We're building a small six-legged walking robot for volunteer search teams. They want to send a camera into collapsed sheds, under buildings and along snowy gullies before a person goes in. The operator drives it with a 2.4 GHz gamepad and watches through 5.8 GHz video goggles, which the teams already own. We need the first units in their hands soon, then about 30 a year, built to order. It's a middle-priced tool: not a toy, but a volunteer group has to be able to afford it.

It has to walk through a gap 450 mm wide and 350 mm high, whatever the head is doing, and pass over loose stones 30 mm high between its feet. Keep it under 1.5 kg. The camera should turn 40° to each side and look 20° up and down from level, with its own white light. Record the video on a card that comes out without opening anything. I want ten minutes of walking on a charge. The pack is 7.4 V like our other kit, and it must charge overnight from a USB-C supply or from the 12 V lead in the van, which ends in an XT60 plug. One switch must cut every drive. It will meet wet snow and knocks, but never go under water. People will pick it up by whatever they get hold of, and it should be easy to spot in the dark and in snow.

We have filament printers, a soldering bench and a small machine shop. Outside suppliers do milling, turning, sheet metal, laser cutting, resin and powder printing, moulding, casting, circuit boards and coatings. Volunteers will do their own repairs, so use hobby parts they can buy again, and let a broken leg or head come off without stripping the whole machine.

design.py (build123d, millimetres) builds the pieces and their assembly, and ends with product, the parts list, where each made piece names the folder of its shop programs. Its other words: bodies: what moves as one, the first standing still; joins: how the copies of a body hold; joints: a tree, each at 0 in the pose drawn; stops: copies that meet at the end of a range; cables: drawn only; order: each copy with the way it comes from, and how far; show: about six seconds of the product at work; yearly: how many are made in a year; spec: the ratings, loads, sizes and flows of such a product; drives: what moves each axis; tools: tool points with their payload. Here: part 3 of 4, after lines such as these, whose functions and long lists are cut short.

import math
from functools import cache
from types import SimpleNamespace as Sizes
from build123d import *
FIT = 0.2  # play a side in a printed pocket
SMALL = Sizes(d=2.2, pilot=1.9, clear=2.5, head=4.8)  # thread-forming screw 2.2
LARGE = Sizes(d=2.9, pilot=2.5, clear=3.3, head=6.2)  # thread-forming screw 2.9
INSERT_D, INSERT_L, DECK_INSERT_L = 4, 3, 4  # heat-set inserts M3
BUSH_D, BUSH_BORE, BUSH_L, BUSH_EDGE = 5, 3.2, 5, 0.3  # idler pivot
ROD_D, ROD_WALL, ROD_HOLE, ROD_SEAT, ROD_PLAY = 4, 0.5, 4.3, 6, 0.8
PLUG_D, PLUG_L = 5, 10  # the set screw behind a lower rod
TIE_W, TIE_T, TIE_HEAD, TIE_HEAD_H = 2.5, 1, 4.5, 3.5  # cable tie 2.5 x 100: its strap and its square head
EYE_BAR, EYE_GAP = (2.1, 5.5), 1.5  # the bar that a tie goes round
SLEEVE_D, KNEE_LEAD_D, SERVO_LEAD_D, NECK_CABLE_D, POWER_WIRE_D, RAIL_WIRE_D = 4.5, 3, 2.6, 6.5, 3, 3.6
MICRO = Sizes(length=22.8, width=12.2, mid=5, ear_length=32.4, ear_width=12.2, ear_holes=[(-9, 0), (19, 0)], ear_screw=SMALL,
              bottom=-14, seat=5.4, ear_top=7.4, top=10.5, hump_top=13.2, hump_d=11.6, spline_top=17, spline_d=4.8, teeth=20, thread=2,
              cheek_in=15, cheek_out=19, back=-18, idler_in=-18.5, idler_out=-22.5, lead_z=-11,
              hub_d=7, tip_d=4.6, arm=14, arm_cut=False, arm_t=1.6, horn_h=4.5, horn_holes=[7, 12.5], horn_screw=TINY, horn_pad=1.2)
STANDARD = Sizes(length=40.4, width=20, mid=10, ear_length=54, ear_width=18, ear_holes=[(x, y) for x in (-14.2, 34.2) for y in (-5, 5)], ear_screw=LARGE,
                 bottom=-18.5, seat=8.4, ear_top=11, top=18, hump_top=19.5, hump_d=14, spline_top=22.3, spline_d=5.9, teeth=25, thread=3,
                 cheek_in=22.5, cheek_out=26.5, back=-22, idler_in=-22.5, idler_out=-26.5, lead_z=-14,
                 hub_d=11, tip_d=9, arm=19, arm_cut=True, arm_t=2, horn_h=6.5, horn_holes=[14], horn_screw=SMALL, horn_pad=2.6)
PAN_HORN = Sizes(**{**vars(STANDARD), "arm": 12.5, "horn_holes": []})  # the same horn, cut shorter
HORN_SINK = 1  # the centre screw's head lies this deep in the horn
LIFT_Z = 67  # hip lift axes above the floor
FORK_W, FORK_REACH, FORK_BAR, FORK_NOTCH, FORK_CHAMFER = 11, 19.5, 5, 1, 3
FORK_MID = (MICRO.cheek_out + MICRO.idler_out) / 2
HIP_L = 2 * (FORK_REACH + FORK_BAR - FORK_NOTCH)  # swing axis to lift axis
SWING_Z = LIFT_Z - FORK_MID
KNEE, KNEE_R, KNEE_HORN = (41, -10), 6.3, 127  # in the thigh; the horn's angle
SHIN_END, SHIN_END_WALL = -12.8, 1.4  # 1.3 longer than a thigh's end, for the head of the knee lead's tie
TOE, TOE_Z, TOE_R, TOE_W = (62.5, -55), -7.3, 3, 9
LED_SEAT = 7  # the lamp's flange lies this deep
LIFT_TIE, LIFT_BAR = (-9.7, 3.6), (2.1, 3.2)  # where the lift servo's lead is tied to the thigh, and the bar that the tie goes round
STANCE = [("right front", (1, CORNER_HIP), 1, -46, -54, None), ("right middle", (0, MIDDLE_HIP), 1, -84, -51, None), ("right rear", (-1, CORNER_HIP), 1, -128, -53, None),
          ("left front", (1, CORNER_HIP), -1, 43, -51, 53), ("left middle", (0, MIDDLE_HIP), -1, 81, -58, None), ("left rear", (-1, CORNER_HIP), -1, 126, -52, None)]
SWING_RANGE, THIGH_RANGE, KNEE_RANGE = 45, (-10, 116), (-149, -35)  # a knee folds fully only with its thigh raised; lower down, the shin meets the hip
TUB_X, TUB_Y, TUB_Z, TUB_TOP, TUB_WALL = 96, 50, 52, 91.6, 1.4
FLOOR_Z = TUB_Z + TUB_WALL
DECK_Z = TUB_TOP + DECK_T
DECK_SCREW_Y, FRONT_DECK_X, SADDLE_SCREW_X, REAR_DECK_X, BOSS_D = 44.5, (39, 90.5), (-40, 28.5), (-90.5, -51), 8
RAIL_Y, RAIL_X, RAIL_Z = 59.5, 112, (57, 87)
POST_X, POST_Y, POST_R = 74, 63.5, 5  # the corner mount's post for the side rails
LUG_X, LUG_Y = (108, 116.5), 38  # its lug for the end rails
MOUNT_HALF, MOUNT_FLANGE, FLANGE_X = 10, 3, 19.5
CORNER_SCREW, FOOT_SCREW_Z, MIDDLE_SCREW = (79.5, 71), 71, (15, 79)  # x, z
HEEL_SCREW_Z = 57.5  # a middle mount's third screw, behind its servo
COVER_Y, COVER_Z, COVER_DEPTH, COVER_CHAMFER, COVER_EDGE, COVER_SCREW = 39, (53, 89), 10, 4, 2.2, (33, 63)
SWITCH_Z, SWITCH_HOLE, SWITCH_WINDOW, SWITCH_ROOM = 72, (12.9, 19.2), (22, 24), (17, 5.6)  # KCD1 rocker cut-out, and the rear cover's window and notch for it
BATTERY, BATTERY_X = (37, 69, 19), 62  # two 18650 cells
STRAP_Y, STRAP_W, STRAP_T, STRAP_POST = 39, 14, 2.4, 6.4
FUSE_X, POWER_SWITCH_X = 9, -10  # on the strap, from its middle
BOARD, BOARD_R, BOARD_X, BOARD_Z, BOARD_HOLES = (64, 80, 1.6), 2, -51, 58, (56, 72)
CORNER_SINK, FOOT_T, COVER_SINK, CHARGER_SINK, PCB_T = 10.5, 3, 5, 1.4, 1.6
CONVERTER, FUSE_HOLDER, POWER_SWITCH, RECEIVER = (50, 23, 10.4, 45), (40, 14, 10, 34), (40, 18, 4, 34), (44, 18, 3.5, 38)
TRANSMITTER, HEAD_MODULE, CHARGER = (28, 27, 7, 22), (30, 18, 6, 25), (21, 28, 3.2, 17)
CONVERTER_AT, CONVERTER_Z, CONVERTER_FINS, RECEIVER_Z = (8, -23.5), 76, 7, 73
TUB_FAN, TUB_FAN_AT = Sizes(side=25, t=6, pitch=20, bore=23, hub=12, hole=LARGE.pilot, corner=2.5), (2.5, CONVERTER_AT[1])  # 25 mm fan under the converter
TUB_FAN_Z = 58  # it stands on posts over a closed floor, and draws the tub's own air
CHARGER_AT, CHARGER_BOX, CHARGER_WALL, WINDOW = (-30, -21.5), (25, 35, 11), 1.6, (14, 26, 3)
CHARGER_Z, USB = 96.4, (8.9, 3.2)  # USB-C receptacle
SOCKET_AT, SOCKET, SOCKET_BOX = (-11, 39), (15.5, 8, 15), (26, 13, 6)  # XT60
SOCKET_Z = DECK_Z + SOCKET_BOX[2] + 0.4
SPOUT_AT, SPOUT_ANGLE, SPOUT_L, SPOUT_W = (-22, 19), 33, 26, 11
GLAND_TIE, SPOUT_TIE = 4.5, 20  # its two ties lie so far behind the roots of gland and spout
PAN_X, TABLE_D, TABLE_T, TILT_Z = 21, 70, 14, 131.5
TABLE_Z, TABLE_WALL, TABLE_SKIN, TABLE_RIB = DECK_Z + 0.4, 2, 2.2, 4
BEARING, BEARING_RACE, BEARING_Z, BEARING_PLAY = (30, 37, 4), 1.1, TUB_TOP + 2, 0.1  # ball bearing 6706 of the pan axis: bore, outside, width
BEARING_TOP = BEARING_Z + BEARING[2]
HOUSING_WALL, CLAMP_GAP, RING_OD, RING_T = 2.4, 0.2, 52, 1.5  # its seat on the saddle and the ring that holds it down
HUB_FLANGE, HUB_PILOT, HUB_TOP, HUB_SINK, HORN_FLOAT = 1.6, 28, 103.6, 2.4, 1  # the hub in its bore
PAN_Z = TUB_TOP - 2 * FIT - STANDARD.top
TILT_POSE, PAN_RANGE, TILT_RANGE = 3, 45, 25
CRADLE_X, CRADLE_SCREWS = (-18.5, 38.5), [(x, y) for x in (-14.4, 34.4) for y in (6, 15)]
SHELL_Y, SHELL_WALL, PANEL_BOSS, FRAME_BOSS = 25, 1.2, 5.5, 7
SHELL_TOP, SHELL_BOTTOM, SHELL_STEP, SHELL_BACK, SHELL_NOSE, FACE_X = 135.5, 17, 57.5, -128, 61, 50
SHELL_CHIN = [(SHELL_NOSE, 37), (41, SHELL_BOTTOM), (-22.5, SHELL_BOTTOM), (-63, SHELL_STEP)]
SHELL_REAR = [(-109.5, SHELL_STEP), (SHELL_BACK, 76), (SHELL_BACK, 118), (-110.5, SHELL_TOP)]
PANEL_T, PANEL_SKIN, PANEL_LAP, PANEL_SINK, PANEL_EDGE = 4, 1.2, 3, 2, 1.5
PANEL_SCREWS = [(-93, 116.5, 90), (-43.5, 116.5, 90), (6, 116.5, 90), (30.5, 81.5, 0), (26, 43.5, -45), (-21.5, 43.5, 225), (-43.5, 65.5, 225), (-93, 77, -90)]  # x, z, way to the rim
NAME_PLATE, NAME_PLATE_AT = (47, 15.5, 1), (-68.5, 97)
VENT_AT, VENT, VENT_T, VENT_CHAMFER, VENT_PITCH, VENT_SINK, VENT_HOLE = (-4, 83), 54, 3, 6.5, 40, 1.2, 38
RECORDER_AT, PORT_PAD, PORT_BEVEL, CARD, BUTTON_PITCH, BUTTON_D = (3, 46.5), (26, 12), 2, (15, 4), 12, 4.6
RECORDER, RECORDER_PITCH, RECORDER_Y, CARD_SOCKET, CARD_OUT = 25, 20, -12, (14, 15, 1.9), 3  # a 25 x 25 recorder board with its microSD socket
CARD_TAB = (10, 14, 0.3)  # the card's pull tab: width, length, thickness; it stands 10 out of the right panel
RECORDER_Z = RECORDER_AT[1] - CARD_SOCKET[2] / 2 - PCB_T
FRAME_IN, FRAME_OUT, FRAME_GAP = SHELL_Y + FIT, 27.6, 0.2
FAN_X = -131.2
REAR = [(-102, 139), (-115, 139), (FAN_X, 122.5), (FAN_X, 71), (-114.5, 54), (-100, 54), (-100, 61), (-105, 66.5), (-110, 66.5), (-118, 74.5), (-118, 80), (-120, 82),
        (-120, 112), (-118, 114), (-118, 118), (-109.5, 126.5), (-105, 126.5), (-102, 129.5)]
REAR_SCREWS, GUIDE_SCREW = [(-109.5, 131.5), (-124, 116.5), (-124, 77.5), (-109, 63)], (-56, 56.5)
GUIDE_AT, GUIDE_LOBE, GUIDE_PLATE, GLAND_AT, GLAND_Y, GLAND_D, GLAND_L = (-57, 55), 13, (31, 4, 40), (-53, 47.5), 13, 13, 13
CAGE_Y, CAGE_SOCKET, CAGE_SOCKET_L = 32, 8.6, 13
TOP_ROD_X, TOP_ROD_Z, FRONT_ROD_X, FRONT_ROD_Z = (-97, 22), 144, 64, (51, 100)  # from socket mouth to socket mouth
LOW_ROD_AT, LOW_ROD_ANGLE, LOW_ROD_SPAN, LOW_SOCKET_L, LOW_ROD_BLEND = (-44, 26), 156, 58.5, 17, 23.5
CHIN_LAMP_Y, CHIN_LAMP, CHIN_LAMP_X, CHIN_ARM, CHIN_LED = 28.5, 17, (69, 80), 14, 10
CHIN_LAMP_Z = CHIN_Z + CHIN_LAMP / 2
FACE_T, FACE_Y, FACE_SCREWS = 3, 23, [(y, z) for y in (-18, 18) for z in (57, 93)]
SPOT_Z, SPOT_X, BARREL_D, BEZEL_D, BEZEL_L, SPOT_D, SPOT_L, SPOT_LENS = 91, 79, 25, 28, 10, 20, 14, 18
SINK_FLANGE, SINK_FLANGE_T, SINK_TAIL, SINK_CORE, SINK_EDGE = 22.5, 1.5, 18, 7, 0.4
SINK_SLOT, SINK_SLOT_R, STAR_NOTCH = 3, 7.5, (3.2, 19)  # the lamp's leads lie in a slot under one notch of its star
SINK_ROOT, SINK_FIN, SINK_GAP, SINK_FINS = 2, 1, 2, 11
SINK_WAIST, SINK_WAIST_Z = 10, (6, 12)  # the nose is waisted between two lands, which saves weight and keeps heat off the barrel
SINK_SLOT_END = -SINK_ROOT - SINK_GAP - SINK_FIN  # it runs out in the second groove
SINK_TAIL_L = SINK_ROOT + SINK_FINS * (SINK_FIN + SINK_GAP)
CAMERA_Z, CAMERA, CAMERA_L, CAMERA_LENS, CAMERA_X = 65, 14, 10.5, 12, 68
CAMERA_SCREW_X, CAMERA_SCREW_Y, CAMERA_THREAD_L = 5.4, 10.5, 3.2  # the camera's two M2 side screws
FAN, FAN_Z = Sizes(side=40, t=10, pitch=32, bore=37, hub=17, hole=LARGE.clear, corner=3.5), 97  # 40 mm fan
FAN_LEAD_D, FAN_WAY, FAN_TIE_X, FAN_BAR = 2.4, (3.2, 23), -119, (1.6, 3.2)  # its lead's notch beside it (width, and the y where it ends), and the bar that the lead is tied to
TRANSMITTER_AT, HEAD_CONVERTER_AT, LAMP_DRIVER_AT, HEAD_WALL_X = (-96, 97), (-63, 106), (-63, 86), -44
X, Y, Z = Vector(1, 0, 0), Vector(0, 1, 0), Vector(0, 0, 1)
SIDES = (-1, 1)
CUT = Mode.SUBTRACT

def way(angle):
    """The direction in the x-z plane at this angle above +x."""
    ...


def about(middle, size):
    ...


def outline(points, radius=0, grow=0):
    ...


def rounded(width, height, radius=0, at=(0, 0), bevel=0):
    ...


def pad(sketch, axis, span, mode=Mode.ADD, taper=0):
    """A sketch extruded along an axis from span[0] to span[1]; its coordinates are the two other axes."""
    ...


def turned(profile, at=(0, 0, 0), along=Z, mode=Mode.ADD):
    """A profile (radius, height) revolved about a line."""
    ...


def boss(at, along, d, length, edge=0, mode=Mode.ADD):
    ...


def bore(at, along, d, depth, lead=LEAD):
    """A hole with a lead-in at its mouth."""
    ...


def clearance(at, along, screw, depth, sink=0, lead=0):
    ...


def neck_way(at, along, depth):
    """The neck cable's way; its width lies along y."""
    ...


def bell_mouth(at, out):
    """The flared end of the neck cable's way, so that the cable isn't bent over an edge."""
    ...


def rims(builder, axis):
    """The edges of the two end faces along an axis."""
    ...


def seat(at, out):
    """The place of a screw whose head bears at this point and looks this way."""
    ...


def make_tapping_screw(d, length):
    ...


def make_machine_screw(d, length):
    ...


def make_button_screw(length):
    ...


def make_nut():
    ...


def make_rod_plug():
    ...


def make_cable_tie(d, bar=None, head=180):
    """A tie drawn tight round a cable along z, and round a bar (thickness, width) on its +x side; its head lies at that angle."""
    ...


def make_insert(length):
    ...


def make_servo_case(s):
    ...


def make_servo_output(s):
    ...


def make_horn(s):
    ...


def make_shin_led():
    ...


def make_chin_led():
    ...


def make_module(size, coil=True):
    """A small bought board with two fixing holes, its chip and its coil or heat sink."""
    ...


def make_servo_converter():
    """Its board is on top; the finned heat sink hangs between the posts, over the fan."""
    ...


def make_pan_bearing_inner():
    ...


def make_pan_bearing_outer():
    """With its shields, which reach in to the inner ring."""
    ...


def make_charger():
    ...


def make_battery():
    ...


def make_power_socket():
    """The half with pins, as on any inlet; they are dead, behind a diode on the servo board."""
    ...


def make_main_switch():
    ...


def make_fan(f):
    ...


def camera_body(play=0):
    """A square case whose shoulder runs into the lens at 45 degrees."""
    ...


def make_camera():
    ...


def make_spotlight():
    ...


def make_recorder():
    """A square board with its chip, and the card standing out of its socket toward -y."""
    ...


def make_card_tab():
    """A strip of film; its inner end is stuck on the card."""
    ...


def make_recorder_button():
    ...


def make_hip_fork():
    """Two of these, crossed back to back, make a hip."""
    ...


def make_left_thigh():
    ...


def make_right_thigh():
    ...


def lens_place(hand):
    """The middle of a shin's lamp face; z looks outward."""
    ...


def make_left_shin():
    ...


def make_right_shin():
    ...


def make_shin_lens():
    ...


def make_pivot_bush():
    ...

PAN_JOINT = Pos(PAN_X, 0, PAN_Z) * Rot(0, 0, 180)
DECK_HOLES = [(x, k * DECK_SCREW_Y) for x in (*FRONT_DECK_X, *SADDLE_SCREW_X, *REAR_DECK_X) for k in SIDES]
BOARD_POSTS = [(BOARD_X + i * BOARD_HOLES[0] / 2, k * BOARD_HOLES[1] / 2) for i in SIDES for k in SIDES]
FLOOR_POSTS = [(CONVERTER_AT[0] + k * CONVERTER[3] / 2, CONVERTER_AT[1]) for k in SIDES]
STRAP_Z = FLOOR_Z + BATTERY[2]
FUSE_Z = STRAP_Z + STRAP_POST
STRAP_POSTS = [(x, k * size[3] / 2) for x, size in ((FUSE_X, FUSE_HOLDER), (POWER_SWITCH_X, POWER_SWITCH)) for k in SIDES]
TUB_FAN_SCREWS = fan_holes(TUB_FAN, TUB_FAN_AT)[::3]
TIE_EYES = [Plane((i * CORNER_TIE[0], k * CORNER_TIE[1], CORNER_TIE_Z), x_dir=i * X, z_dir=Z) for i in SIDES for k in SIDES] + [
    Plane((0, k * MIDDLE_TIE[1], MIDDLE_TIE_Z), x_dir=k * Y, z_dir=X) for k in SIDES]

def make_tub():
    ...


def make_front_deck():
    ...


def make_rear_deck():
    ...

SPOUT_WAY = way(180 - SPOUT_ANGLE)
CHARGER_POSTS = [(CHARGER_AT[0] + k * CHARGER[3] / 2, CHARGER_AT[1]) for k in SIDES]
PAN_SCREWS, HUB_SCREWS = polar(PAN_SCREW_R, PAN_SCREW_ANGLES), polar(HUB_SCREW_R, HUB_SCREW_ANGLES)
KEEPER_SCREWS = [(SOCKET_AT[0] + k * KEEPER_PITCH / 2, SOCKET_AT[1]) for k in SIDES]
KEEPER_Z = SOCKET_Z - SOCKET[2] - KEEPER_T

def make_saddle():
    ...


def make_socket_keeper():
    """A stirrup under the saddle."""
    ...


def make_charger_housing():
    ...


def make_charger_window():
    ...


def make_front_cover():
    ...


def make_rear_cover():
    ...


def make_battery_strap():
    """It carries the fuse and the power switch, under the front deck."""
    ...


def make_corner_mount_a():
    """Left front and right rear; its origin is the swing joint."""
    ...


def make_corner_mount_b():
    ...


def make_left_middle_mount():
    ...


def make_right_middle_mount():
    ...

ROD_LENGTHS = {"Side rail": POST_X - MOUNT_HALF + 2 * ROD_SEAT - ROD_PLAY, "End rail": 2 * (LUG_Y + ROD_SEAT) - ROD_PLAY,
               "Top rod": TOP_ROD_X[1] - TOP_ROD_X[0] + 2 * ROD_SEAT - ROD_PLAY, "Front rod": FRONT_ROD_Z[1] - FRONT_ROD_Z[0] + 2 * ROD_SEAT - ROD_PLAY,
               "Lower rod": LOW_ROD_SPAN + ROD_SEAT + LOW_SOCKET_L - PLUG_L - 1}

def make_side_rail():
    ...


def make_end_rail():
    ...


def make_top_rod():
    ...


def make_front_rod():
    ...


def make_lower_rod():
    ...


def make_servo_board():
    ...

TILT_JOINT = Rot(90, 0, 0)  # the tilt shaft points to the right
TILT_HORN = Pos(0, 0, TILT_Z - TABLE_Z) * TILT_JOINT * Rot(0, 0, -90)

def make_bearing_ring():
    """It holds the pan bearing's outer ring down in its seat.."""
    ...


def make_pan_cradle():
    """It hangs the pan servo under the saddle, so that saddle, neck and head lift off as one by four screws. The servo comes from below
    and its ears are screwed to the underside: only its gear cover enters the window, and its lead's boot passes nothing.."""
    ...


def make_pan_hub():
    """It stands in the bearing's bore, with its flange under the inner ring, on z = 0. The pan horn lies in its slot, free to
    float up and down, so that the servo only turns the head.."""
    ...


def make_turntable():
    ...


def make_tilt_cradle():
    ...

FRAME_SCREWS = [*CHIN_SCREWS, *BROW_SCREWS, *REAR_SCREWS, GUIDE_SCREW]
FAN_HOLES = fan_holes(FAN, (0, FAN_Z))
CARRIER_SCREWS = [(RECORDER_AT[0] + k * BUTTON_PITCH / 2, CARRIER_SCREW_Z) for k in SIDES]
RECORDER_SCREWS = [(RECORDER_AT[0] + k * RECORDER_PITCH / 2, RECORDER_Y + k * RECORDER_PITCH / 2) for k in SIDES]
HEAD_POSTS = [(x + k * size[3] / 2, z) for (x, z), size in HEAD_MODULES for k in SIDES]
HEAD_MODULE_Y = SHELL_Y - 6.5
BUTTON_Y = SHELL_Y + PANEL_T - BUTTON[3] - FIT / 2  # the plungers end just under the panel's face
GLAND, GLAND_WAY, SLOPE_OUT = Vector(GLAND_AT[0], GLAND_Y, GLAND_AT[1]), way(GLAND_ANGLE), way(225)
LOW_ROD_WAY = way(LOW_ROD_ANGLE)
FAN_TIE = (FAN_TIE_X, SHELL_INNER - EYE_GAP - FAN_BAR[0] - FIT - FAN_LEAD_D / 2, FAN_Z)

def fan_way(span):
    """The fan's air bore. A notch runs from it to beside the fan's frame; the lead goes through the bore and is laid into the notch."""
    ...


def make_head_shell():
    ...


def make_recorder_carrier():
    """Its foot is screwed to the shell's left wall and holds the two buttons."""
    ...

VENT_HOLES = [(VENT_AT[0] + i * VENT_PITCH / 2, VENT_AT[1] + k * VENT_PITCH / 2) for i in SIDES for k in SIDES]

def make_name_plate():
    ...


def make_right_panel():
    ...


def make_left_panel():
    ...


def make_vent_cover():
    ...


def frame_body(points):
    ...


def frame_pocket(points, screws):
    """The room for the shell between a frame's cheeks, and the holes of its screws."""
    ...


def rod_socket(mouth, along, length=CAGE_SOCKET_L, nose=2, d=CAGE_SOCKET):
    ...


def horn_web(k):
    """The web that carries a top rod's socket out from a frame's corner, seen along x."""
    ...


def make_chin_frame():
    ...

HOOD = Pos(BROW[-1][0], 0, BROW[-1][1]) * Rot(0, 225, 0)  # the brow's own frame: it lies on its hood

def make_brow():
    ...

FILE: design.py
def make_rear_frame():
    with BuildPart() as frame:
        frame_body(REAR)
        chamfer(rims(frame, Axis.Y), 0.6)
        sockets = []
        for k in SIDES:
            top = Vector(TOP_ROD_X[0], k * CAGE_Y, TOP_ROD_Z)
            low = Vector(LOW_ROD_AT[0], k * CAGE_Y, LOW_ROD_AT[1]) + LOW_ROD_WAY * LOW_ROD_SPAN
            sockets.append((top, low))
            pad(horn_web(k), "x", (REAR[1][0] + 2, REAR[0][0]))
            with Locations(Plane(low + LOW_ROD_WAY * 9 - Y * k * 3.5 + Z * 1.5, x_dir=LOW_ROD_WAY, z_dir=Y)):
                Box(7, 6, 6)
        for top, low in sockets:
            rod_socket(top, -X, CAGE_SOCKET_L + 2, nose=1.5)
            rod_socket(low, LOW_ROD_WAY, LOW_SOCKET_L, nose=0.8, d=2 * PLUG_D + FIT)  # thicker than the others, for its set screw
        (low_x, _), (_, low_z), (_, high_z), (top_x, _) = SHELL_REAR
        frame_pocket([(0, SHELL_STEP - FRAME_GAP), (low_x, SHELL_STEP - FRAME_GAP), (SHELL_BACK, low_z - FRAME_GAP), (SHELL_BACK, high_z + FRAME_GAP), (top_x, SHELL_TOP + FRAME_GAP), (0, SHELL_TOP + FRAME_GAP)], REAR_SCREWS)
        for top, low in sockets:  # the lower rods are pushed in from behind, and a set screw shuts each in
            bore(top, -X, ROD_HOLE, ROD_SEAT)
            bore(low + LOW_ROD_WAY * LOW_SOCKET_L, -LOW_ROD_WAY, ROD_HOLE, LOW_SOCKET_L)
            bore(low + LOW_ROD_WAY * LOW_SOCKET_L, LOW_ROD_WAY, PLUG_D + 2 * FIT, 12, 0)
        for start, end in (SHELL_REAR[:2], SHELL_REAR[2:]):  # the two slopes are relieved inside
            run = Vector(end[0] - start[0], 0, end[1] - start[1])
            with Locations(Plane(Vector(start[0], 0, start[1]) + run / 2, x_dir=run, z_dir=Y)):
                Box(run.length - 6, 3.2, 2 * SHELL_Y - 10, mode=CUT)
        fan_way((FAN_X, SHELL_BACK))
        for y, z in FAN_HOLES:
            clearance((FAN_X, y, z), X, LARGE, SHELL_BACK - FAN_X)
    return frame.part


def make_cable_guide():
    length, thickness, width = GUIDE_PLATE
    corner, down = Vector(SHELL_CHIN[3][0], 0, SHELL_STEP), way(-45)
    with BuildPart() as guide:
        pad(Pos(*GUIDE_AT) * Rot(0, 0, 45) * rounded(GUIDE_LOBE, GUIDE_LOBE, 1.5), "y", about(0, 2 * FRAME_OUT))
        corners = [corner + down * 5, corner + down * (5 + length), corner + down * (5 + length) + SLOPE_OUT * thickness, corner + down * 5 + SLOPE_OUT * thickness]
        pad(outline([(p.X, p.Z) for p in corners]), "y", about(0, width))
        boss(GLAND, GLAND_WAY, GLAND_D, GLAND_L, 1)
        frame_pocket([(-80, SHELL_STEP), SHELL_CHIN[3], SHELL_CHIN[2], (SHELL_CHIN[2][0], 80), (-80, 80)], [GUIDE_SCREW])
        neck_way(GLAND + GLAND_WAY * GLAND_L, -GLAND_WAY, GLAND_L + thickness)
        bell_mouth(GLAND + GLAND_WAY * GLAND_L, GLAND_WAY)
    return guide.part


SPOT_BACK = SPOT_X - SPOT_L  # the lamp's star board lies on the heat sink here


def make_face_plate():
    """Its back lies at x = 0."""
    reach = SPOT_X - FACE_X
    r, lens = SPOT_D / 2 + FIT, SPOT_LENS / 2
    with BuildPart() as face:
        pad(rounded(2 * FACE_Y, 47.6, 2, (0, 75)), "x", (0, FACE_T))
        turned([(0, 0), (BARREL_D / 2, 0), (BARREL_D / 2, reach - BEZEL_L - 1.5), (BEZEL_D / 2, reach - BEZEL_L), (BEZEL_D / 2, reach - 1.2), (BEZEL_D / 2 - 1.2, reach), (0, reach)], (0, 0, SPOT_Z), X)
        pad(rounded(CAMERA + 11, CAMERA + 11, 2, (0, CAMERA_Z)), "x", (0, CAMERA_SCREW_X + 3))
        pad(rounded(CAMERA + 6, CAMERA + 6, 2, (0, CAMERA_Z)), "x", (0, CAMERA_L + 1.6))
        flange = SINK_FLANGE / 2 + FIT
        turned([(0, 0), (flange, 0), (flange, SINK_FLANGE_T - FIT), (r, SINK_FLANGE_T - FIT + flange - r), (r, reach - 2), (lens, reach - 0.8), (lens, reach), (0, reach)], (0, 0, SPOT_Z), X, CUT)
        add(Plane.YZ.shift_origin((0, 0, CAMERA_Z)).location * camera_body(FIT), mode=CUT)
        for k in SIDES:
            at = Vector(CAMERA_SCREW_X, k * CAMERA_SCREW_Y, CAMERA_Z)
            bore(at, -k * Y, 2.3, CAMERA_SCREW_Y - CAMERA / 2, 0)
            bore(at, k * Y, 4.4, 3, 0)
        for y, z in FACE_SCREWS:
            clearance((FACE_T, y, z), -X, SMALL, FACE_T, 1)
    return face.part

def make_heat_sink():
    """The spotlight's heat sink; its flange stands on z = 0 and its fins reach back between the vents, into the fan's draught."""
    nose, tail, flange = SPOT_D / 2, SINK_TAIL / 2, SINK_FLANGE / 2
    length = SPOT_BACK - FACE_X
    with BuildPart() as sink:
        turned([(0, -SINK_TAIL_L), (tail - SINK_EDGE, -SINK_TAIL_L), (tail, SINK_EDGE - SINK_TAIL_L), (tail, 0), (flange, 0), (flange, SINK_FLANGE_T), (nose, SINK_FLANGE_T + flange - nose),
                (nose, length - SINK_EDGE), (nose - SINK_EDGE, length), (0, length)])
        low, high = SINK_WAIST_Z
        turned([(SINK_WAIST / 2, low), (nose, low), (nose, high), (SINK_WAIST / 2, high)], mode=CUT)
        for k in range(SINK_FINS):
            top = -SINK_ROOT - k * (SINK_FIN + SINK_GAP)
            turned([(SINK_CORE / 2, top), (tail, top), (tail, top - SINK_GAP), (SINK_CORE / 2, top - SINK_GAP)], mode=CUT)
        with BuildSketch(Plane.XZ.offset(-SINK_SLOT_R)):
            SlotCenterPoint((0, length), (0, SINK_SLOT_END), SINK_SLOT)
        extrude(amount=SINK_SLOT_R - flange, mode=CUT)
    return sink.part


# ================================================================ places
def thigh_on_floor(shin_angle):
    """The thigh's angle at which the toe touches the floor."""
    slope = way(shin_angle)
    knee_z = TOE_R - (TOE[0] * slope.Z + TOE[1] * slope.X)
    return math.degrees(math.asin((knee_z - LIFT_Z) / math.hypot(*KNEE)) - math.atan2(KNEE[1], KNEE[0]))


def place_leg(name, hip, hand, heading, shin_angle, thigh_angle):
    (end, (x, y)), thigh_angle = hip, thigh_angle or thigh_on_floor(shin_angle)
    up = lambda angle: Rot(0, 0, -hand * angle)
    root = Pos(end * x, -hand * y, SWING_Z)
    swing = root * Rot(0, 0, heading)
    lift = swing * Pos(HIP_L, -hand * FORK_MID, FORK_MID) * Rot(-90 * hand, 0, 0)
    thigh = lift * up(thigh_angle)
    knee = thigh * Pos(KNEE[0], -hand * KNEE[1], 0)
    shin = knee * up(shin_angle - thigh_angle)
    joints = [Sizes(case=root * Rot(0, 0, 0 if end < 0 else 180), horn=swing), Sizes(case=thigh, horn=lift * Rot(0, 0, 180)), Sizes(case=shin, horn=knee * up(KNEE_HORN))]
    return Sizes(name=name, end=end, hand=hand, heading=heading, root=root, swing=swing, thigh=thigh, shin=shin, joints=joints, thigh_angle=thigh_angle, bend=shin_angle - thigh_angle,
                 lens=shin * lens_place(hand).location, mount=root * Rot(0, 0, 180 if end < 0 else 0))


LEGS = [place_leg(*row) for row in STANCE]
LEG_JOINTS = [joint for leg in LEGS for joint in leg.joints]
TABLE = Pos(PAN_X, 0, TABLE_Z)
HEAD = Pos(PAN_X, 0, TILT_Z) * Rot(0, -TILT_POSE, 0)
NECK_JOINTS = [Sizes(case=PAN_JOINT, horn=Pos(PAN_X, 0, PAN_Z)), Sizes(case=HEAD * TILT_JOINT, horn=TABLE * TILT_HORN)]
BEARING_AT = Pos(PAN_X, 0, BEARING_Z)
IDLERS = [(joint.case, MICRO) for joint in LEG_JOINTS] + [(NECK_JOINTS[1].case, STANDARD)]
FLIP = Rot(180, 0, 0)
QUARTERS = [(i, k) for i in (1, -1) for k in SIDES]
FORWARD = Plane.YZ.location  # z looks forward
# A tie at each end of the neck cable's sleeve is too large for its hole; the lower one lets the sleeve pay out for the head's far corners
SPOUT_ROOT = Vector(*SPOUT_AT, DECK_Z)
NECK_TIES = [HEAD * Plane(GLAND - GLAND_WAY * GLAND_TIE, x_dir=Y, z_dir=GLAND_WAY).location, Plane(SPOUT_ROOT - SPOUT_WAY * SPOUT_TIE, x_dir=-Y, z_dir=SPOUT_WAY).location]
# A pull on a leg's leads goes to these ties, not to the servos' outlets: the knee's lies behind the shin's end wall and is too large for its slot.
LIFT_TIES = [leg.thigh * Plane((LIFT_TIE[0], -leg.hand * LIFT_TIE[1], MICRO.lead_z), x_dir=Z, z_dir=Y).location for leg in LEGS]
KNEE_TIES = [leg.shin * Plane((SHIN_END + SHIN_END_WALL + TIE_HEAD / 2, 0, MICRO.lead_z), x_dir=leg.hand * Y, z_dir=X).location for leg in LEGS]


def both_sides(points, y):
    return [HEAD * seat((x, k * y, z), k * Y) for k in SIDES for x, z, *_ in points]


def on_panels(at):
    return [HEAD * Plane((at[0], k * (SHELL_Y + PANEL_T), at[1]), x_dir=X, z_dir=k * Y).location for k in SIDES]


def head_module(at):
    return HEAD * Plane((at[0], HEAD_MODULE_Y, at[1]), x_dir=X, z_dir=-Y).location


# screws: their size and their places
SCREWS = {
    "Ear screw": ((2.2, 9.5), [j.case * Pos(x, y, MICRO.ear_top) for j in LEG_JOINTS for x, y in MICRO.ear_holes]),
    "Horn screw": ((1.7, 5), [j.horn * Pos(x, 0, MICRO.cheek_out) for j in LEG_JOINTS for x in MICRO.horn_holes]),
    "Neck ear screw": ((2.9, 9.5), [PAN_JOINT * Pos(x, y, STANDARD.seat) * FLIP for x, y in STANDARD.ear_holes]
                       + [NECK_JOINTS[1].case * Pos(x, y, STANDARD.ear_top) for x, y in STANDARD.ear_holes]),
    "Neck horn screw": ((2.2, 6.5), [NECK_JOINTS[1].horn * Pos(x, 0, STANDARD.cheek_out) for x in STANDARD.horn_holes]),
    "Middle mount screw": ((2.9, 9.5), [seat((i * MIDDLE_SCREW[0], k * (TUB_Y + MOUNT_FLANGE), MIDDLE_SCREW[1]), k * Y) for i, k in QUARTERS]
                           + [seat((0, k * (TUB_Y + MOUNT_FLANGE), HEEL_SCREW_Z), k * Y) for k in SIDES]),
    "Pan cradle screw": ((2.9, 19), [Pos(PAN_X + x, y, BEARING_TOP + RING_T) for x, y in PAN_SCREWS]),
    "Hub screw": ((2.9, 9.5), [TABLE * Pos(x, y, TABLE_T - HUB_SINK) for x, y in HUB_SCREWS]),
    "Keeper screw": ((2.2, 13), [Pos(x, y, KEEPER_Z) * FLIP for x, y in KEEPER_SCREWS]),
    "Tub fan screw": ((2.9, 13), [Pos(x, y, TUB_Z) * FLIP for x, y in TUB_FAN_SCREWS]),
    "Carrier screw": ((2.2, 6.5), [HEAD * seat((x, SHELL_Y, z), Y) for x, z in CARRIER_SCREWS]),
    "Recorder screw": ((2.2, 6.5), [HEAD * Pos(x, y, RECORDER_Z + PCB_T) for x, y in RECORDER_SCREWS]),
    "Fuse screw": ((2.2, 6.5), [Pos(BATTERY_X + x, y, FUSE_Z + PCB_T) for x, y in STRAP_POSTS]),
    "Corner mount screw": ((2.9, 9.5), [seat((i * CORNER_SCREW[0], k * (POST_Y - CORNER_SINK), CORNER_SCREW[1]), k * Y) for i, k in QUARTERS]),
    "Corner foot screw": ((2.2, 9.5), [seat((i * (TUB_X + FOOT_T), k * DECK_SCREW_Y, FOOT_SCREW_Z), i * X) for i, k in QUARTERS]),
    "Cover screw": ((2.2, 9.5), [seat((i * (TUB_X + COVER_DEPTH - COVER_SINK), k * COVER_SCREW[0], COVER_SCREW[1]), i * X) for i, k in QUARTERS]),
    "Strap screw": ((2.9, 9.5), [Pos(BATTERY_X, k * STRAP_Y, STRAP_Z + STRAP_T) for k in SIDES]),
    "Board screw": ((2.2, 6.5), [Pos(x, y, BOARD_Z + PCB_T) for x, y in BOARD_POSTS] + [Pos(x, y, CONVERTER_Z + PCB_T) for x, y in FLOOR_POSTS]),
    "Receiver screw": ((2.2, 6.5), [seat((TUB_X + PCB_T, k * RECEIVER[3] / 2, RECEIVER_Z), X) for k in SIDES]),
    "Charger screw": ((2.2, 9.5), [Pos(x, y, TUB_TOP + CHARGER_SINK) * FLIP for x, y in CHARGER_POSTS]),
    "Cradle screw": ((2.9, 9.5), [HEAD * Pos(x, y, SHELL_BOTTOM) for x, y in CRADLE_SCREWS]),
    "Module screw": ((2.2, 6.5), [HEAD * seat((x, HEAD_MODULE_Y - PCB_T, z), -Y) for x, z in HEAD_POSTS]),
    "Face screw": ((2.2, 6.5), [HEAD * seat((FACE_X + FACE_T - 1, y, z), X) for y, z in FACE_SCREWS]),
    "Fan screw": ((2.9, 19), [HEAD * seat((FAN_X - FAN.t, y, z), -X) for y, z in FAN_HOLES]),
    "Frame screw": ((2.2, 9.5), both_sides(FRAME_SCREWS, FRAME_OUT)),
    "Panel screw": ((2.2, 6.5), both_sides(PANEL_SCREWS, SHELL_Y + PANEL_T - PANEL_SINK)),
    "Vent screw": ((2.2, 6.5), both_sides(VENT_HOLES, SHELL_Y + PANEL_T + VENT_T - VENT_SINK)),
}


def screws(name):
    size, places = SCREWS[name]
    return [at * make_tapping_screw(*size) for at in places]


def copies(piece, places):
    return [at * piece for at in places]


if __name__ == "__main__":
    assembly = Compound(children=[
        Location() * make_tub(),  # Tub-1
        Pos(0, 0, TUB_TOP) * make_front_deck(),  # Front deck-1
        Pos(0, 0, TUB_TOP) * make_rear_deck(),  # Rear deck-1
        Pos(0, 0, TUB_TOP) * make_saddle(),  # Saddle-1
        Pos(TUB_X, 0, TUB_Z) * make_front_cover(),  # Front cover-1
        Pos(-TUB_X, 0, TUB_Z) * Rot(0, 0, 180) * make_rear_cover(),  # Rear cover-1
        *copies(make_corner_mount_a(), [leg.mount for leg in LEGS if leg.end * leg.hand < 0]),  # Corner mount A
        *copies(make_corner_mount_b(), [leg.mount for leg in LEGS if leg.end * leg.hand > 0]),  # Corner mount B
        LEGS[1].mount * make_right_middle_mount(),  # Right middle mount-1
        LEGS[4].mount * make_left_middle_mount(),  # Left middle mount-1
        *copies(make_side_rail(), [seat((i * (MOUNT_HALF - ROD_SEAT), k * RAIL_Y, z), i * X) for i, k in QUARTERS for z in RAIL_Z]),  # Side rail
        *copies(make_end_rail(), [seat((i * RAIL_X, -LUG_Y - ROD_SEAT, z), Y) for i in (1, -1) for z in RAIL_Z]),  # End rail
        Pos(*CHARGER_AT, DECK_Z) * make_charger_housing(),  # Charger housing-1
        Pos(*CHARGER_AT, DECK_Z + CHARGER_BOX[2] - CHARGER_WALL) * make_charger_window(),  # Charger window-1
        Pos(*CHARGER_AT, CHARGER_Z) * make_charger(),  # Charger-1
        Pos(*SOCKET_AT, SOCKET_Z) * make_power_socket(),  # Power socket-1
        Pos(*SOCKET_AT, KEEPER_Z) * make_socket_keeper(),  # Socket keeper-1
        Plane((-TUB_X, 0, SWITCH_Z), x_dir=Z, z_dir=-X).location * make_main_switch(),  # Main switch-1
        Pos(BATTERY_X, 0, FLOOR_Z) * make_battery(),  # Battery-1
        Pos(BATTERY_X, 0, STRAP_Z) * make_battery_strap(),  # Battery strap-1
        Pos(BOARD_X, 0, BOARD_Z) * make_servo_board(),  # Servo board-1
        Pos(*CONVERTER_AT, CONVERTER_Z) * make_servo_converter(),  # Servo converter-1
        Pos(*TUB_FAN_AT, TUB_FAN_Z) * make_fan(TUB_FAN),  # Tub fan-1
        Pos(BATTERY_X + FUSE_X, 0, FUSE_Z) * Rot(0, 0, 90) * make_module(FUSE_HOLDER, coil=False),  # Fuse holder-1
        Pos(BATTERY_X + POWER_SWITCH_X, 0, FUSE_Z) * Rot(0, 0, 90) * make_module(POWER_SWITCH, coil=False),  # Power switch-1
        Pos(TUB_X, 0, RECEIVER_Z) * FORWARD * make_module(RECEIVER, coil=False),  # Receiver-1
        *copies(make_hip_fork(), [j.horn for leg in LEGS for j in leg.joints[:2]]),  # Hip fork
        *copies(make_button_screw(12), [leg.swing * seat((FORK_REACH, 0, FORK_MID), -X) for leg in LEGS]),  # Hip screw
        *copies(make_nut(), [leg.swing * seat((HIP_L - FORK_REACH, 0, FORK_MID), X) for leg in LEGS]),  # Hip nut
        *copies(make_right_thigh(), [leg.thigh for leg in LEGS[:3]]),  # Right thigh
        *copies(make_left_thigh(), [leg.thigh for leg in LEGS[3:]]),  # Left thigh
        *copies(make_right_shin(), [leg.shin for leg in LEGS[:3]]),  # Right shin
        *copies(make_left_shin(), [leg.shin for leg in LEGS[3:]]),  # Left shin
        *copies(make_shin_lens(), [leg.lens for leg in LEGS]),  # Shin lens
        *copies(make_shin_led(), [leg.lens * Pos(0, 0, -LED_SEAT) for leg in LEGS]),  # Shin LED
        *copies(make_servo_case(MICRO), [j.case for j in LEG_JOINTS]),  # Leg servo case
        *copies(make_servo_output(MICRO), [j.horn for j in LEG_JOINTS]),  # Leg servo output
        *copies(make_horn(MICRO), [j.horn for j in LEG_JOINTS]),  # Leg horn
        *copies(make_machine_screw(2, 6), [j.horn * Pos(0, 0, MICRO.cheek_out - HORN_SINK) for j in LEG_JOINTS]),  # Spline screw
        *copies(make_insert(INSERT_L), [at * Pos(0, 0, s.back) * FLIP for at, s in IDLERS]),  # Pivot insert
        *copies(make_pivot_bush(), [at * Pos(0, 0, s.back - BUSH_L) for at, s in IDLERS]),  # Pivot bush
        *copies(make_button_screw(8), [at * Pos(0, 0, s.back - BUSH_L) * FLIP for at, s in IDLERS]),  # Pivot screw
        *copies(make_servo_case(STANDARD), [j.case for j in NECK_JOINTS]),  # Neck servo case
        *copies(make_servo_output(STANDARD), [j.horn for j in NECK_JOINTS]),  # Neck servo output
        NECK_JOINTS[0].horn * make_horn(PAN_HORN),  # Pan horn-1
        NECK_JOINTS[1].horn * make_horn(STANDARD),  # Neck horn-1
        *copies(make_machine_screw(3, 8), [j.horn * Pos(0, 0, STANDARD.cheek_out - HORN_SINK) for j in NECK_JOINTS]),  # Neck spline screw
        BEARING_AT * make_pan_bearing_outer(),  # Pan bearing outer-1
        BEARING_AT * make_pan_bearing_inner(),  # Pan bearing inner-1
        Pos(PAN_X, 0, BEARING_TOP) * make_bearing_ring(),  # Bearing ring-1
        BEARING_AT * make_pan_hub(),  # Pan hub-1
        PAN_JOINT * make_pan_cradle(),  # Pan cradle-1
        TABLE * make_turntable(),  # Turntable-1
        HEAD * make_tilt_cradle(),  # Tilt cradle-1
        HEAD * make_head_shell(),  # Head shell-1
        HEAD * Pos(0, -SHELL_Y, 0) * make_right_panel(),  # Right panel-1
        HEAD * Pos(0, SHELL_Y, 0) * make_left_panel(),  # Left panel-1
        *copies(make_vent_cover(), on_panels(VENT_AT)),  # Vent cover
        *copies(make_name_plate(), on_panels(NAME_PLATE_AT)),  # Name plate
        HEAD * make_chin_frame(),  # Chin frame-1
        HEAD * HOOD * make_brow(),  # Brow-1
        HEAD * make_rear_frame(),  # Rear frame-1
        HEAD * make_cable_guide(),  # Cable guide-1
        *copies(make_top_rod(), [HEAD * seat((TOP_ROD_X[1] + ROD_SEAT, k * CAGE_Y, TOP_ROD_Z), -X) for k in SIDES]),  # Top rod
        *copies(make_front_rod(), [HEAD * Pos(FRONT_ROD_X, k * CAGE_Y, FRONT_ROD_Z[0] - ROD_SEAT) for k in SIDES]),  # Front rod
        *copies(make_lower_rod(), [HEAD * seat(Vector(LOW_ROD_AT[0], k * CAGE_Y, LOW_ROD_AT[1]) - LOW_ROD_WAY * ROD_SEAT, LOW_ROD_WAY) for k in SIDES]),  # Lower rod
        HEAD * Pos(FACE_X, 0, 0) * make_face_plate(),  # Face plate-1
        HEAD * Pos(SPOT_BACK, 0, SPOT_Z) * FORWARD * make_spotlight(),  # Spotlight-1
        HEAD * Pos(FACE_X, 0, SPOT_Z) * FORWARD * make_heat_sink(),  # Heat sink-1
        HEAD * Pos(FACE_X, 0, CAMERA_Z) * FORWARD * make_camera(),  # Camera-1
        *copies(make_chin_led(), [HEAD * Pos(CHIN_LAMP_X[0], k * CHIN_LAMP_Y, CHIN_LAMP_Z) * FORWARD for k in SIDES]),  # Chin LED
        HEAD * Plane((FAN_X, 0, FAN_Z), x_dir=Y, z_dir=-X).location * make_fan(FAN),  # Fan-1
        HEAD * make_recorder_carrier(),  # Recorder carrier-1
        HEAD * Pos(RECORDER_AT[0], RECORDER_Y, RECORDER_Z) * make_recorder(),  # Recorder-1
        HEAD * Pos(RECORDER_AT[0], -SHELL_Y - CARD_TAB[1] / 2, RECORDER_AT[1] + 0.5) * make_card_tab(),  # Card tab-1
        *copies(make_recorder_button(), [HEAD * Plane((RECORDER_AT[0] + k * BUTTON_PITCH / 2, BUTTON_Y, RECORDER_AT[1]), x_dir=X, z_dir=Y).location for k in SIDES]),  # Recorder button
        head_module(TRANSMITTER_AT) * make_module(TRANSMITTER, coil=False),  # Video transmitter-1
        head_module(HEAD_CONVERTER_AT) * make_module(HEAD_MODULE),  # Video converter-1
        head_module(LAMP_DRIVER_AT) * make_module(HEAD_MODULE),  # Lamp driver-1
        *copies(make_rod_plug(), [HEAD * seat(Vector(LOW_ROD_AT[0], k * CAGE_Y, LOW_ROD_AT[1]) + LOW_ROD_WAY * (LOW_ROD_SPAN + LOW_SOCKET_L - 1), LOW_ROD_WAY) for k in SIDES]),  # Rod plug
        *copies(make_machine_screw(2, 6), [HEAD * seat((FACE_X + CAMERA_SCREW_X, k * CAMERA_SCREW_Y, CAMERA_Z), k * Y) for k in SIDES]),  # Camera screw
        *copies(make_cable_tie(SLEEVE_D, EYE_BAR), [eye.location for eye in TIE_EYES]),  # Sleeve tie
        *copies(make_cable_tie(SERVO_LEAD_D, LIFT_BAR, 270), LIFT_TIES),  # Lift tie
        *copies(make_cable_tie(KNEE_LEAD_D), KNEE_TIES),  # Knee tie
        *copies(make_cable_tie(NECK_CABLE_D), NECK_TIES),  # Neck tie
        HEAD * Plane(FAN_TIE, x_dir=Y, z_dir=X).location * make_cable_tie(FAN_LEAD_D, FAN_BAR),  # Fan tie-1
        *screws("Pan cradle screw"),  # Pan cradle screw
        *screws("Hub screw"),  # Hub screw
        *screws("Keeper screw"),  # Keeper screw
        *screws("Tub fan screw"),  # Tub fan screw
        *screws("Carrier screw"),  # Carrier screw
        *screws("Recorder screw"),  # Recorder screw
        *screws("Fuse screw"),  # Fuse screw
        *screws("Ear screw"),  # Ear screw
        *screws("Horn screw"),  # Horn screw
        *screws("Neck ear screw"),  # Neck ear screw
        *screws("Neck horn screw"),  # Neck horn screw
        *screws("Middle mount screw"),  # Middle mount screw
        *screws("Corner mount screw"),  # Corner mount screw
        *screws("Corner foot screw"),  # Corner foot screw
        *screws("Cover screw"),  # Cover screw
        *copies(make_insert(DECK_INSERT_L), [Pos(x, y, TUB_TOP) for x, y in DECK_HOLES]),  # Deck insert
        *copies(make_button_screw(8), [Pos(x, y, DECK_Z) for x, y in DECK_HOLES]),  # Deck screw
        *screws("Strap screw"),  # Strap screw
        *screws("Board screw"),  # Board screw
        *screws("Receiver screw"),  # Receiver screw
        *screws("Charger screw"),  # Charger screw
        *screws("Cradle screw"),  # Cradle screw
        *screws("Module screw"),  # Module screw
        *screws("Face screw"),  # Face screw
        *screws("Fan screw"),  # Fan screw
        *screws("Frame screw"),  # Frame screw
        *screws("Panel screw"),  # Panel screw
        *screws("Vent screw"),  # Vent screw
    ])


# ================================================================ the product
BLACK, YELLOW, GREY = "#232427 plastic", "#f0b010 plastic", "#b9bec4 plastic"
PRINTED = {
    YELLOW: ["Tub", "Front deck", "Rear deck", "Right panel", "Left panel", "Name plate"],
    GREY: ["Right thigh", "Left thigh", "Head shell"],
    BLACK: ["Saddle", "Front cover", "Rear cover", "Corner mount A", "Corner mount B", "Right middle mount", "Left middle mount", "Charger housing", "Battery strap", "Hip fork",
            "Right shin", "Left shin", "Pan cradle", "Turntable", "Tilt cradle", "Vent cover", "Chin frame", "Brow", "Rear frame", "Cable guide", "Face plate",
            "Pan hub", "Socket keeper", "Recorder carrier"],
    "#c9ccd6 frosted plastic": ["Charger window"],
    "#ffc9a0 translucent plastic": ["Shin lens"],
}
BRIGHT_SCREWS = ("Ear screw", "Horn screw", "Neck ear screw", "Neck horn screw", "Board screw", "Module screw", "Recorder screw")


def made(name, material, finish):
    return {"folder": name.lower().replace(" ", "_"), "material": material, "finish": finish}


def horn_piece(s):
    return {"bought": f"single-arm servo horn, {s.teeth} teeth" + f", cut to {s.arm}" * s.arm_cut, "finish": "#141414 plastic", "material": "PA6-GF30"}


def servo_pieces(name, s, bought, grams):
    thread = {"male": False, "d": s.thread, "pitch": {2: 0.4, 3: 0.5}[s.thread], "from": [0, 0, s.spline_top], "to": [0, 0, s.spline_top - 6.5]}
    return {f"{name} servo case": {"bought": bought, "finish": "#2c2e38 plastic", "grams": grams - 1},
            f"{name} servo output": {"bought": bought, "finish": "brass", "material": "brass", "grams": 1, "threads": [thread]},
            f"{name} horn": horn_piece(s)}


PIECES = {
    **{name: made(name, "PETG", finish) for finish, names in PRINTED.items() for name in names},
    **{name: made(name, "aluminium 6061-T6", "#2a2c30 paint") for name in ROD_LENGTHS},
    "Pivot bush": made("Pivot bush", "aluminium 6061-T6", "dark grey anodised aluminium"),
    "Heat sink": made("Heat sink", "aluminium 6061-T6", "aluminium"),
    "Bearing ring": made("Bearing ring", "acetal (POM)", BLACK),
    "Servo board": made("Servo board", "FR4", "green"),
    **servo_pieces("Leg", MICRO, "metal-gear micro servo 23 x 12, 31 over its spline, 6 V 0.34 N m, 180 degrees", 13.8),
    **servo_pieces("Neck", STANDARD, "metal-gear standard servo 40 x 20 x 41, 6 V 1.08 N m, 180 degrees", 55),
    "Pan horn": horn_piece(PAN_HORN),
    **{f"Pan bearing {ring}": {"bought": "thin-section ball bearing 6706-ZZ 30 x 37 x 4", "finish": "steel", "grams": grams} for ring, grams in (("outer", 4), ("inner", 3))},
    **{name: {"bought": f"TAPPING {d}x{length}", "finish": "zinc steel" if name in BRIGHT_SCREWS else "blackened steel"} for name, ((d, length), _) in SCREWS.items()},
    # The machine screws go in with a thread locker that suits plastics.
    "Camera screw": {"bought": "ISO7045 M2x6", "finish": "blackened steel"},
    "Rod plug": {"bought": "socket set screw M5 x 10, forming its own thread", "finish": "blackened steel", "grams": 1,
                 "threads": [{"male": True, "d": PLUG_D, "pitch": -0.8, "from": [0, 0, 0], "to": [0, 0, -PLUG_L]}]},
    **{name: {"bought": "nylon cable tie 2.5 x 100, cut short", "finish": "black plastic", "grams": 0.1} for name in ("Sleeve tie", "Lift tie", "Knee tie", "Neck tie", "Fan tie")},
    "Spline screw": {"bought": "ISO7045 M2x6", "finish": "zinc steel"},
    "Neck spline screw": {"bought": "ISO7045 M3x8", "finish": "zinc steel"},
    "Pivot screw": {"bought": "ISO7380 M3x8", "finish": "blackened steel"},
    "Pivot insert": {"bought": "INSERT M3x3"},
    "Deck insert": {"bought": "INSERT M3x4"},
    "Deck screw": {"bought": "ISO7380 M3x8", "finish": "blackened steel"},
    "Hip screw": {"bought": "ISO7380 M3x12", "finish": "blackened steel"},

    "Hip nut": {"bought": "ISO10511 M3", "finish": "blackened steel"},
    "Shin LED": {"bought": "LED 3", "finish": "#ff9a1f plastic"},
    "Chin LED": {"bought": "white LED lamp 10 mm 3 V 20 mA", "finish": "white plastic", "grams": 1},
    "Spotlight": {"bought": "white LED spot 3 W on a 20 mm star with reflector", "finish": "chrome", "grams": 4},
    "Camera": {"bought": "FPV nano camera 14 x 14, 5 V 0.1 A", "finish": "black plastic", "grams": 4,
               "threads": [{"male": False, "d": 2, "pitch": 0.4, "from": [k * CAMERA / 2, 0, CAMERA_SCREW_X], "to": [k * (CAMERA / 2 - CAMERA_THREAD_L), 0, CAMERA_SCREW_X]} for k in SIDES]},
    "Fan": {"bought": "fan 40 x 10 with finger guard 5 V 0.6 W", "finish": "black plastic", "grams": 13},
    "Tub fan": {"bought": "fan 25 x 6 5 V 0.4 W", "finish": "black plastic", "material": "PBT-GF30", "grams": 4},
    "Recorder": {"bought": "FPV video recorder board 25 x 25, 5 V 0.2 A, with microSD card and key pads", "finish": "black plastic", "grams": 4},
    "Recorder button": {"bought": "tact switch 6 x 6 x 9.5", "finish": "black plastic", "grams": 0.3},
    "Card tab": {"bought": "self-adhesive polyester film 0.3 thick, cut to 10 x 14", "finish": "red plastic", "grams": 0.1},
    "Video transmitter": {"bought": "5.8 GHz video transmitter module 5 V 0.3 A with dipole", "finish": "aluminium", "grams": 8},
    "Video converter": {"bought": "step-down converter module 7.4 V to 5 V 3 A", "finish": "blue plastic", "grams": 5},
    "Lamp driver": {"bought": "LED driver module 7.4 V, 700 mA and 2 x 20 mA, with enable input", "finish": "green plastic", "grams": 5},
    "Receiver": {"bought": "2.4 GHz gamepad receiver module 5 V", "finish": "green plastic", "grams": 5},
    "Servo converter": {"bought": "synchronous step-down converter module (UBEC) 7.4 V to 6 V 25 A, lacquered, with heat sink, current limit and thermal cut-out", "finish": "aluminium", "grams": 38},
    "Fuse holder": {"bought": "low-profile blade fuse holder 30 A with 15 A fuse, battery socket and screw terminals", "finish": "red plastic", "grams": 6},
    "Power switch": {"bought": "high-side MOSFET battery switch module 6 to 16 V 40 A, 3 milliohm, with input for a remote switch", "finish": "green plastic", "grams": 6},
    "Battery": {"bought": "lithium-ion battery pack 2S 7.4 V 2500 mAh 20 A, 30 A for 10 s, with protection, balancer and thermistor", "finish": "blue plastic", "grams": 100},
    "Charger": {"bought": "USB-C 2S lithium charger module, buck-boost, 5 to 20 V in, 8.4 V 1 A out", "finish": "steel", "grams": 4},
    "Power socket": {"bought": "XT60 inlet 30 A", "finish": "#e8a21c plastic", "grams": 3},
    "Main switch": {"bought": "SWITCH rocker"},  # KCD1, 6 A; it carries only the power switch's gate current, under 1 mA
}


def names(piece, count, first=0):
    return [f"{piece}-{first + k + 1}" for k in range(count)]


def all_of(screw):
    return names(screw, len(SCREWS[screw][1]))


def xyz(vector):
    return [round(v, 4) for v in vector]


def axis_of(place, local=Z):
    return Plane(place).from_local_coords(local) - place.position


def put(what, direction=None, travel=20):
    step = {"put": [what] if isinstance(what, str) else what}
    return {**step, "from": xyz(Vector(direction).normalized()), "travel": travel} if direction is not None else step


def put_screws(screw, which=slice(None)):
    """One step for each direction in which screws of this kind go in."""
    ways = {}
    for name, at in list(zip(all_of(screw), SCREWS[screw][1]))[which]:
        ways.setdefault(tuple(xyz(axis_of(at))), []).append(name)
    return [put(same, direction, SCREWS[screw][0][1] + 12) for direction, same in ways.items()]


def tied(*ties):
    return {"put": list(ties), "in_place": "tied"}


def group(name, *steps):
    return {"group": name, "steps": list(steps)}


def leg_link(n, link):
    leg = LEGS[n]
    return f"{'Right' if leg.hand > 0 else 'Left'} {link}-{n % 3 + 1}"


def held_side(j):
    """What stays with the case of leg joint j."""
    return [f"{piece}-{j + 1}" for piece in ("Leg servo case", "Pivot insert", "Pivot bush", "Pivot screw")] + names("Ear screw", 2, 2 * j)


def turned_side(j):
    """What turns with the output of leg joint j."""
    return [f"{piece}-{j + 1}" for piece in ("Leg servo output", "Leg horn", "Spline screw")] + names("Horn screw", 2, 2 * j)


def fit_servo(j):
    """A servo slides in through its pocket's open side, where its lead has room."""
    leg, out = LEGS[j // 3], axis_of(LEG_JOINTS[j].case)
    side = [-leg.hand * Y, leg.hand * axis_of(leg.thigh, Y), -leg.hand * axis_of(leg.shin, Y)][j % 3]
    return [put(f"Pivot insert-{j + 1}", -out, 8), put([f"Leg servo case-{j + 1}", f"Leg servo output-{j + 1}"], side, 30), put(names("Ear screw", 2, 2 * j), out)]


def close_joint(j):
    out = axis_of(LEG_JOINTS[j].case)
    return [put(f"Pivot bush-{j + 1}", -out, 10), put(f"Pivot screw-{j + 1}", -out, 12), put(f"Leg horn-{j + 1}", out, 12), put([f"Spline screw-{j + 1}", *names("Horn screw", 2, 2 * j)], out, 12)]


def build_leg(n):
    """The knee's tie is closed loosely round a bight of the leads outside the shin, goes into its bay as they are drawn taut, and is then pulled tight."""
    leg, lamp = LEGS[n], axis_of(LEGS[n].lens)
    outward = axis_of(leg.swing, X)
    return [
        group(f"{leg.name} shin", put(leg_link(n, "shin")), put(f"Shin LED-{n + 1}", lamp, 15), put(f"Shin lens-{n + 1}", lamp, 8), *fit_servo(3 * n + 2),
              put(f"Knee tie-{n + 1}", -leg.hand * axis_of(leg.shin, Y), 15)),
        group(f"{leg.name} hip", put(f"Hip fork-{2 * n + 1}"), put(f"Hip fork-{2 * n + 2}", outward, 10), put(f"Hip screw-{n + 1}", -outward, 35), put(f"Hip nut-{n + 1}", outward, 30)),
        group(f"{leg.name} leg", put(leg_link(n, "thigh")), *fit_servo(3 * n + 1), tied(f"Lift tie-{n + 1}"), put(f"@{leg.name} shin", axis_of(leg.thigh, X), 30), *close_joint(3 * n + 2),
              put(f"@{leg.name} hip", -outward, 30), *close_joint(3 * n + 1)),
        put(f"@{leg.name} leg", outward, 35), *close_joint(3 * n),
    ]


def build_end(i):
    """Two corner mounts and their rails go on together, over the side rails."""
    right, left = (0, 3) if i > 0 else (2, 5)
    mounts = ("Corner mount B-1", "Corner mount A-2") if i > 0 else ("Corner mount A-1", "Corner mount B-2")
    end, quarter = "front" if i > 0 else "rear", slice(0, 2) if i > 0 else slice(2, 4)
    return [group(f"{end} mounts", put(mounts[0]), put(names("End rail", 2, 1 - i), Y, 12), put(mounts[1], Y, 12)), put(f"@{end} mounts", i * X, 40),
            *put_screws("Corner foot screw", quarter), *put_screws("Corner mount screw", quarter), *fit_servo(3 * right), *fit_servo(3 * left)]


def deck_screws(at):
    return [name for name, (x, _) in zip(names("Deck screw", len(DECK_HOLES)), DECK_HOLES) if x in at]


AHEAD, ABOVE = axis_of(HEAD, X), axis_of(HEAD)
TILT_PIVOT = [f"{piece}-{len(IDLERS)}" for piece in ("Pivot insert", "Pivot bush", "Pivot screw")]
ORDER = [
    put("Tub-1"), put(names("Deck insert", len(DECK_HOLES)), Z, 8),
    put("Tub fan-1", Z, 45), *put_screws("Tub fan screw"), put(["Servo board-1", "Servo converter-1"], Z, 45), *put_screws("Board screw"),
    put("Receiver-1", X), *put_screws("Receiver screw"), put("Main switch-1", -X, 25), put("Front cover-1", X), put("Rear cover-1", -X), *put_screws("Cover screw"),
    put("Right middle mount-1", -Y), put("Left middle mount-1", Y), *put_screws("Middle mount screw"), *fit_servo(3), *fit_servo(12),
    put(names("Side rail", 4), X, 12), put(names("Side rail", 4, 4), -X, 12), *build_end(1), *build_end(-1),
    put("Battery-1", Z, 45), group("strap", put("Battery strap-1"), put(["Fuse holder-1", "Power switch-1"], Z), *put_screws("Fuse screw")), put("@strap", Z, 25), *put_screws("Strap screw"),
    *[step for n in range(len(LEGS)) for step in build_leg(n)],
    tied(*names("Sleeve tie", len(TIE_EYES))),
    group("carrier", put("Recorder carrier-1"), put(names("Recorder button", 2), Y, 12), put("Recorder-1", ABOVE), *put_screws("Recorder screw"), put("Card tab-1", ABOVE, 8)),
    group("cradle", put("Tilt cradle-1"), put(TILT_PIVOT[0], Y, 8), put(["Neck servo case-2", "Neck servo output-2"], -ABOVE, 30), *put_screws("Neck ear screw", slice(4, 8)),
          put("Chin frame-1", ABOVE), *put_screws("Cradle screw"), put(names("Chin LED", 2), AHEAD)),
    group("lamp", put("Heat sink-1"), put("Spotlight-1", AHEAD)),
    group("face", put("Face plate-1"), put("Camera-1", -AHEAD, 25), put("Camera screw-1", -Y, 12), put("Camera screw-2", Y, 12), put("@lamp", -AHEAD, 35)),
    group("head", put("Head shell-1"), put(["Video transmitter-1", "Video converter-1", "Lamp driver-1"], -Y, 55), *put_screws("Module screw"), put("@carrier", -Y, 60), *put_screws("Carrier screw"),
          put("@face", AHEAD, 55), *put_screws("Face screw"), put("Cable guide-1", axis_of(HEAD, SLOPE_OUT)), put("@cradle", -ABOVE, 30),
          put(names("Front rod", 2), ABOVE, 12), put("Brow-1", ABOVE, 40), put(names("Top rod", 2), -AHEAD, 12), put("Rear frame-1", -AHEAD, 35), *put_screws("Frame screw"),
          put(names("Lower rod", 2), axis_of(HEAD, LOW_ROD_WAY), 85), put(names("Rod plug", 2), axis_of(HEAD, LOW_ROD_WAY)), put("Fan-1", -AHEAD), *put_screws("Fan screw"),
          tied("Fan tie-1"), tied("Neck tie-1"), put("Left panel-1", Y), put("Right panel-1", -Y), *put_screws("Panel screw"), put("Vent cover-1", -Y), put("Vent cover-2", Y), *put_screws("Vent screw"),
          put("Name plate-1", -Y), put("Name plate-2", Y)),
    group("pan drive", put("Pan cradle-1"), put(["Neck servo case-1", "Neck servo output-1"], -Z, 20), *put_screws("Neck ear screw", slice(0, 4))),
    # Saddle, neck and head are built and wired on the bench; the neck cable's plugs go down the spout before its tie is drawn.
    group("turret", put("Charger housing-1"), put("Charger window-1", Z, 8), {"put": ["Charger-1"], "path": [[0, 0, -0.05], [0, 1.7, 0], [0, 0, -15]]},
          put("Saddle-1", -Z), *put_screws("Charger screw"), put("Socket keeper-1", -Z), *put_screws("Keeper screw"), put("Power socket-1", Z, 25),
          put(["Pan bearing outer-1", "Pan bearing inner-1"], Z), put("Bearing ring-1", Z), put("Pan hub-1", -Z), put("@pan drive", -Z), *put_screws("Pan cradle screw"),
          put("Pan horn-1", Z), put("Neck spline screw-1", Z), put("Turntable-1", Z), *put_screws("Hub screw"),
          put("@head", Z, 30), put(TILT_PIVOT[1], Y, 10), put(TILT_PIVOT[2], Y, 12), put("Neck horn-1", -Y, 12), put(["Neck spline screw-2", "Neck horn screw-1"], -Y, 12), tied("Neck tie-2")),
    # The turret's four plugs go on the servo board through the open rear of the tub; both decks then slide in under the head and drop on the saddle's ledges.
    put("@turret", Z, 45), put(deck_screws(SADDLE_SCREW_X), Z, 12),
    {"put": ["Rear deck-1"], "path": [[0, 0, 1], [-80, 0, 0]]}, {"put": ["Front deck-1"], "path": [[0, 0, 1], [90, 0, 0]]}, put(deck_screws(REAR_DECK_X + FRONT_DECK_X), Z, 12),
]

BODIES = {"body": ["Tub-1"]}
JOINTS, DRIVES = [], []


def servo_axis(name, on, moves, place, axis, span, by, stall, speed):
    """A hobby servo bears 30% of its stall torque for good; speed is what it runs at without load."""
    JOINTS.append({"name": name, "type": "hinge", "on": on, "moves": moves, "at": xyz(place.position), "axis": xyz(axis), "range": [round(v, 1) for v in span]})
    DRIVES.append({"joint": name, "by": by, "rated": round(0.3 * stall, 2), "peak": stall, "speed": speed})


for n, leg in enumerate(LEGS):
    hip, thigh, shin = (f"{leg.name} {link}" for link in ("hip", "thigh", "shin"))
    BODIES[hip] = [*names("Hip fork", 2, 2 * n), f"Hip screw-{n + 1}", f"Hip nut-{n + 1}", *turned_side(3 * n), *turned_side(3 * n + 1)]
    BODIES[thigh] = [leg_link(n, "thigh"), f"Lift tie-{n + 1}", *held_side(3 * n + 1), *turned_side(3 * n + 2)]
    BODIES[shin] = [leg_link(n, "shin"), f"Shin lens-{n + 1}", f"Shin LED-{n + 1}", f"Knee tie-{n + 1}", *held_side(3 * n + 2)]
    raising = axis_of(leg.thigh) * -leg.hand
    rows = [("swing", "body", hip, Z * leg.hand, (-SWING_RANGE, SWING_RANGE)), ("lift", hip, thigh, raising, [a - leg.thigh_angle for a in THIGH_RANGE]), ("knee", thigh, shin, raising, [a - leg.bend for a in KNEE_RANGE])]
    for k, (joint, on, moves, axis, span) in enumerate(rows):
        servo_axis(f"{leg.name} {joint}", on, moves, leg.joints[k].case, axis, span, [f"Leg servo {part}-{3 * n + k + 1}" for part in ("case", "output")], 0.34, 600)
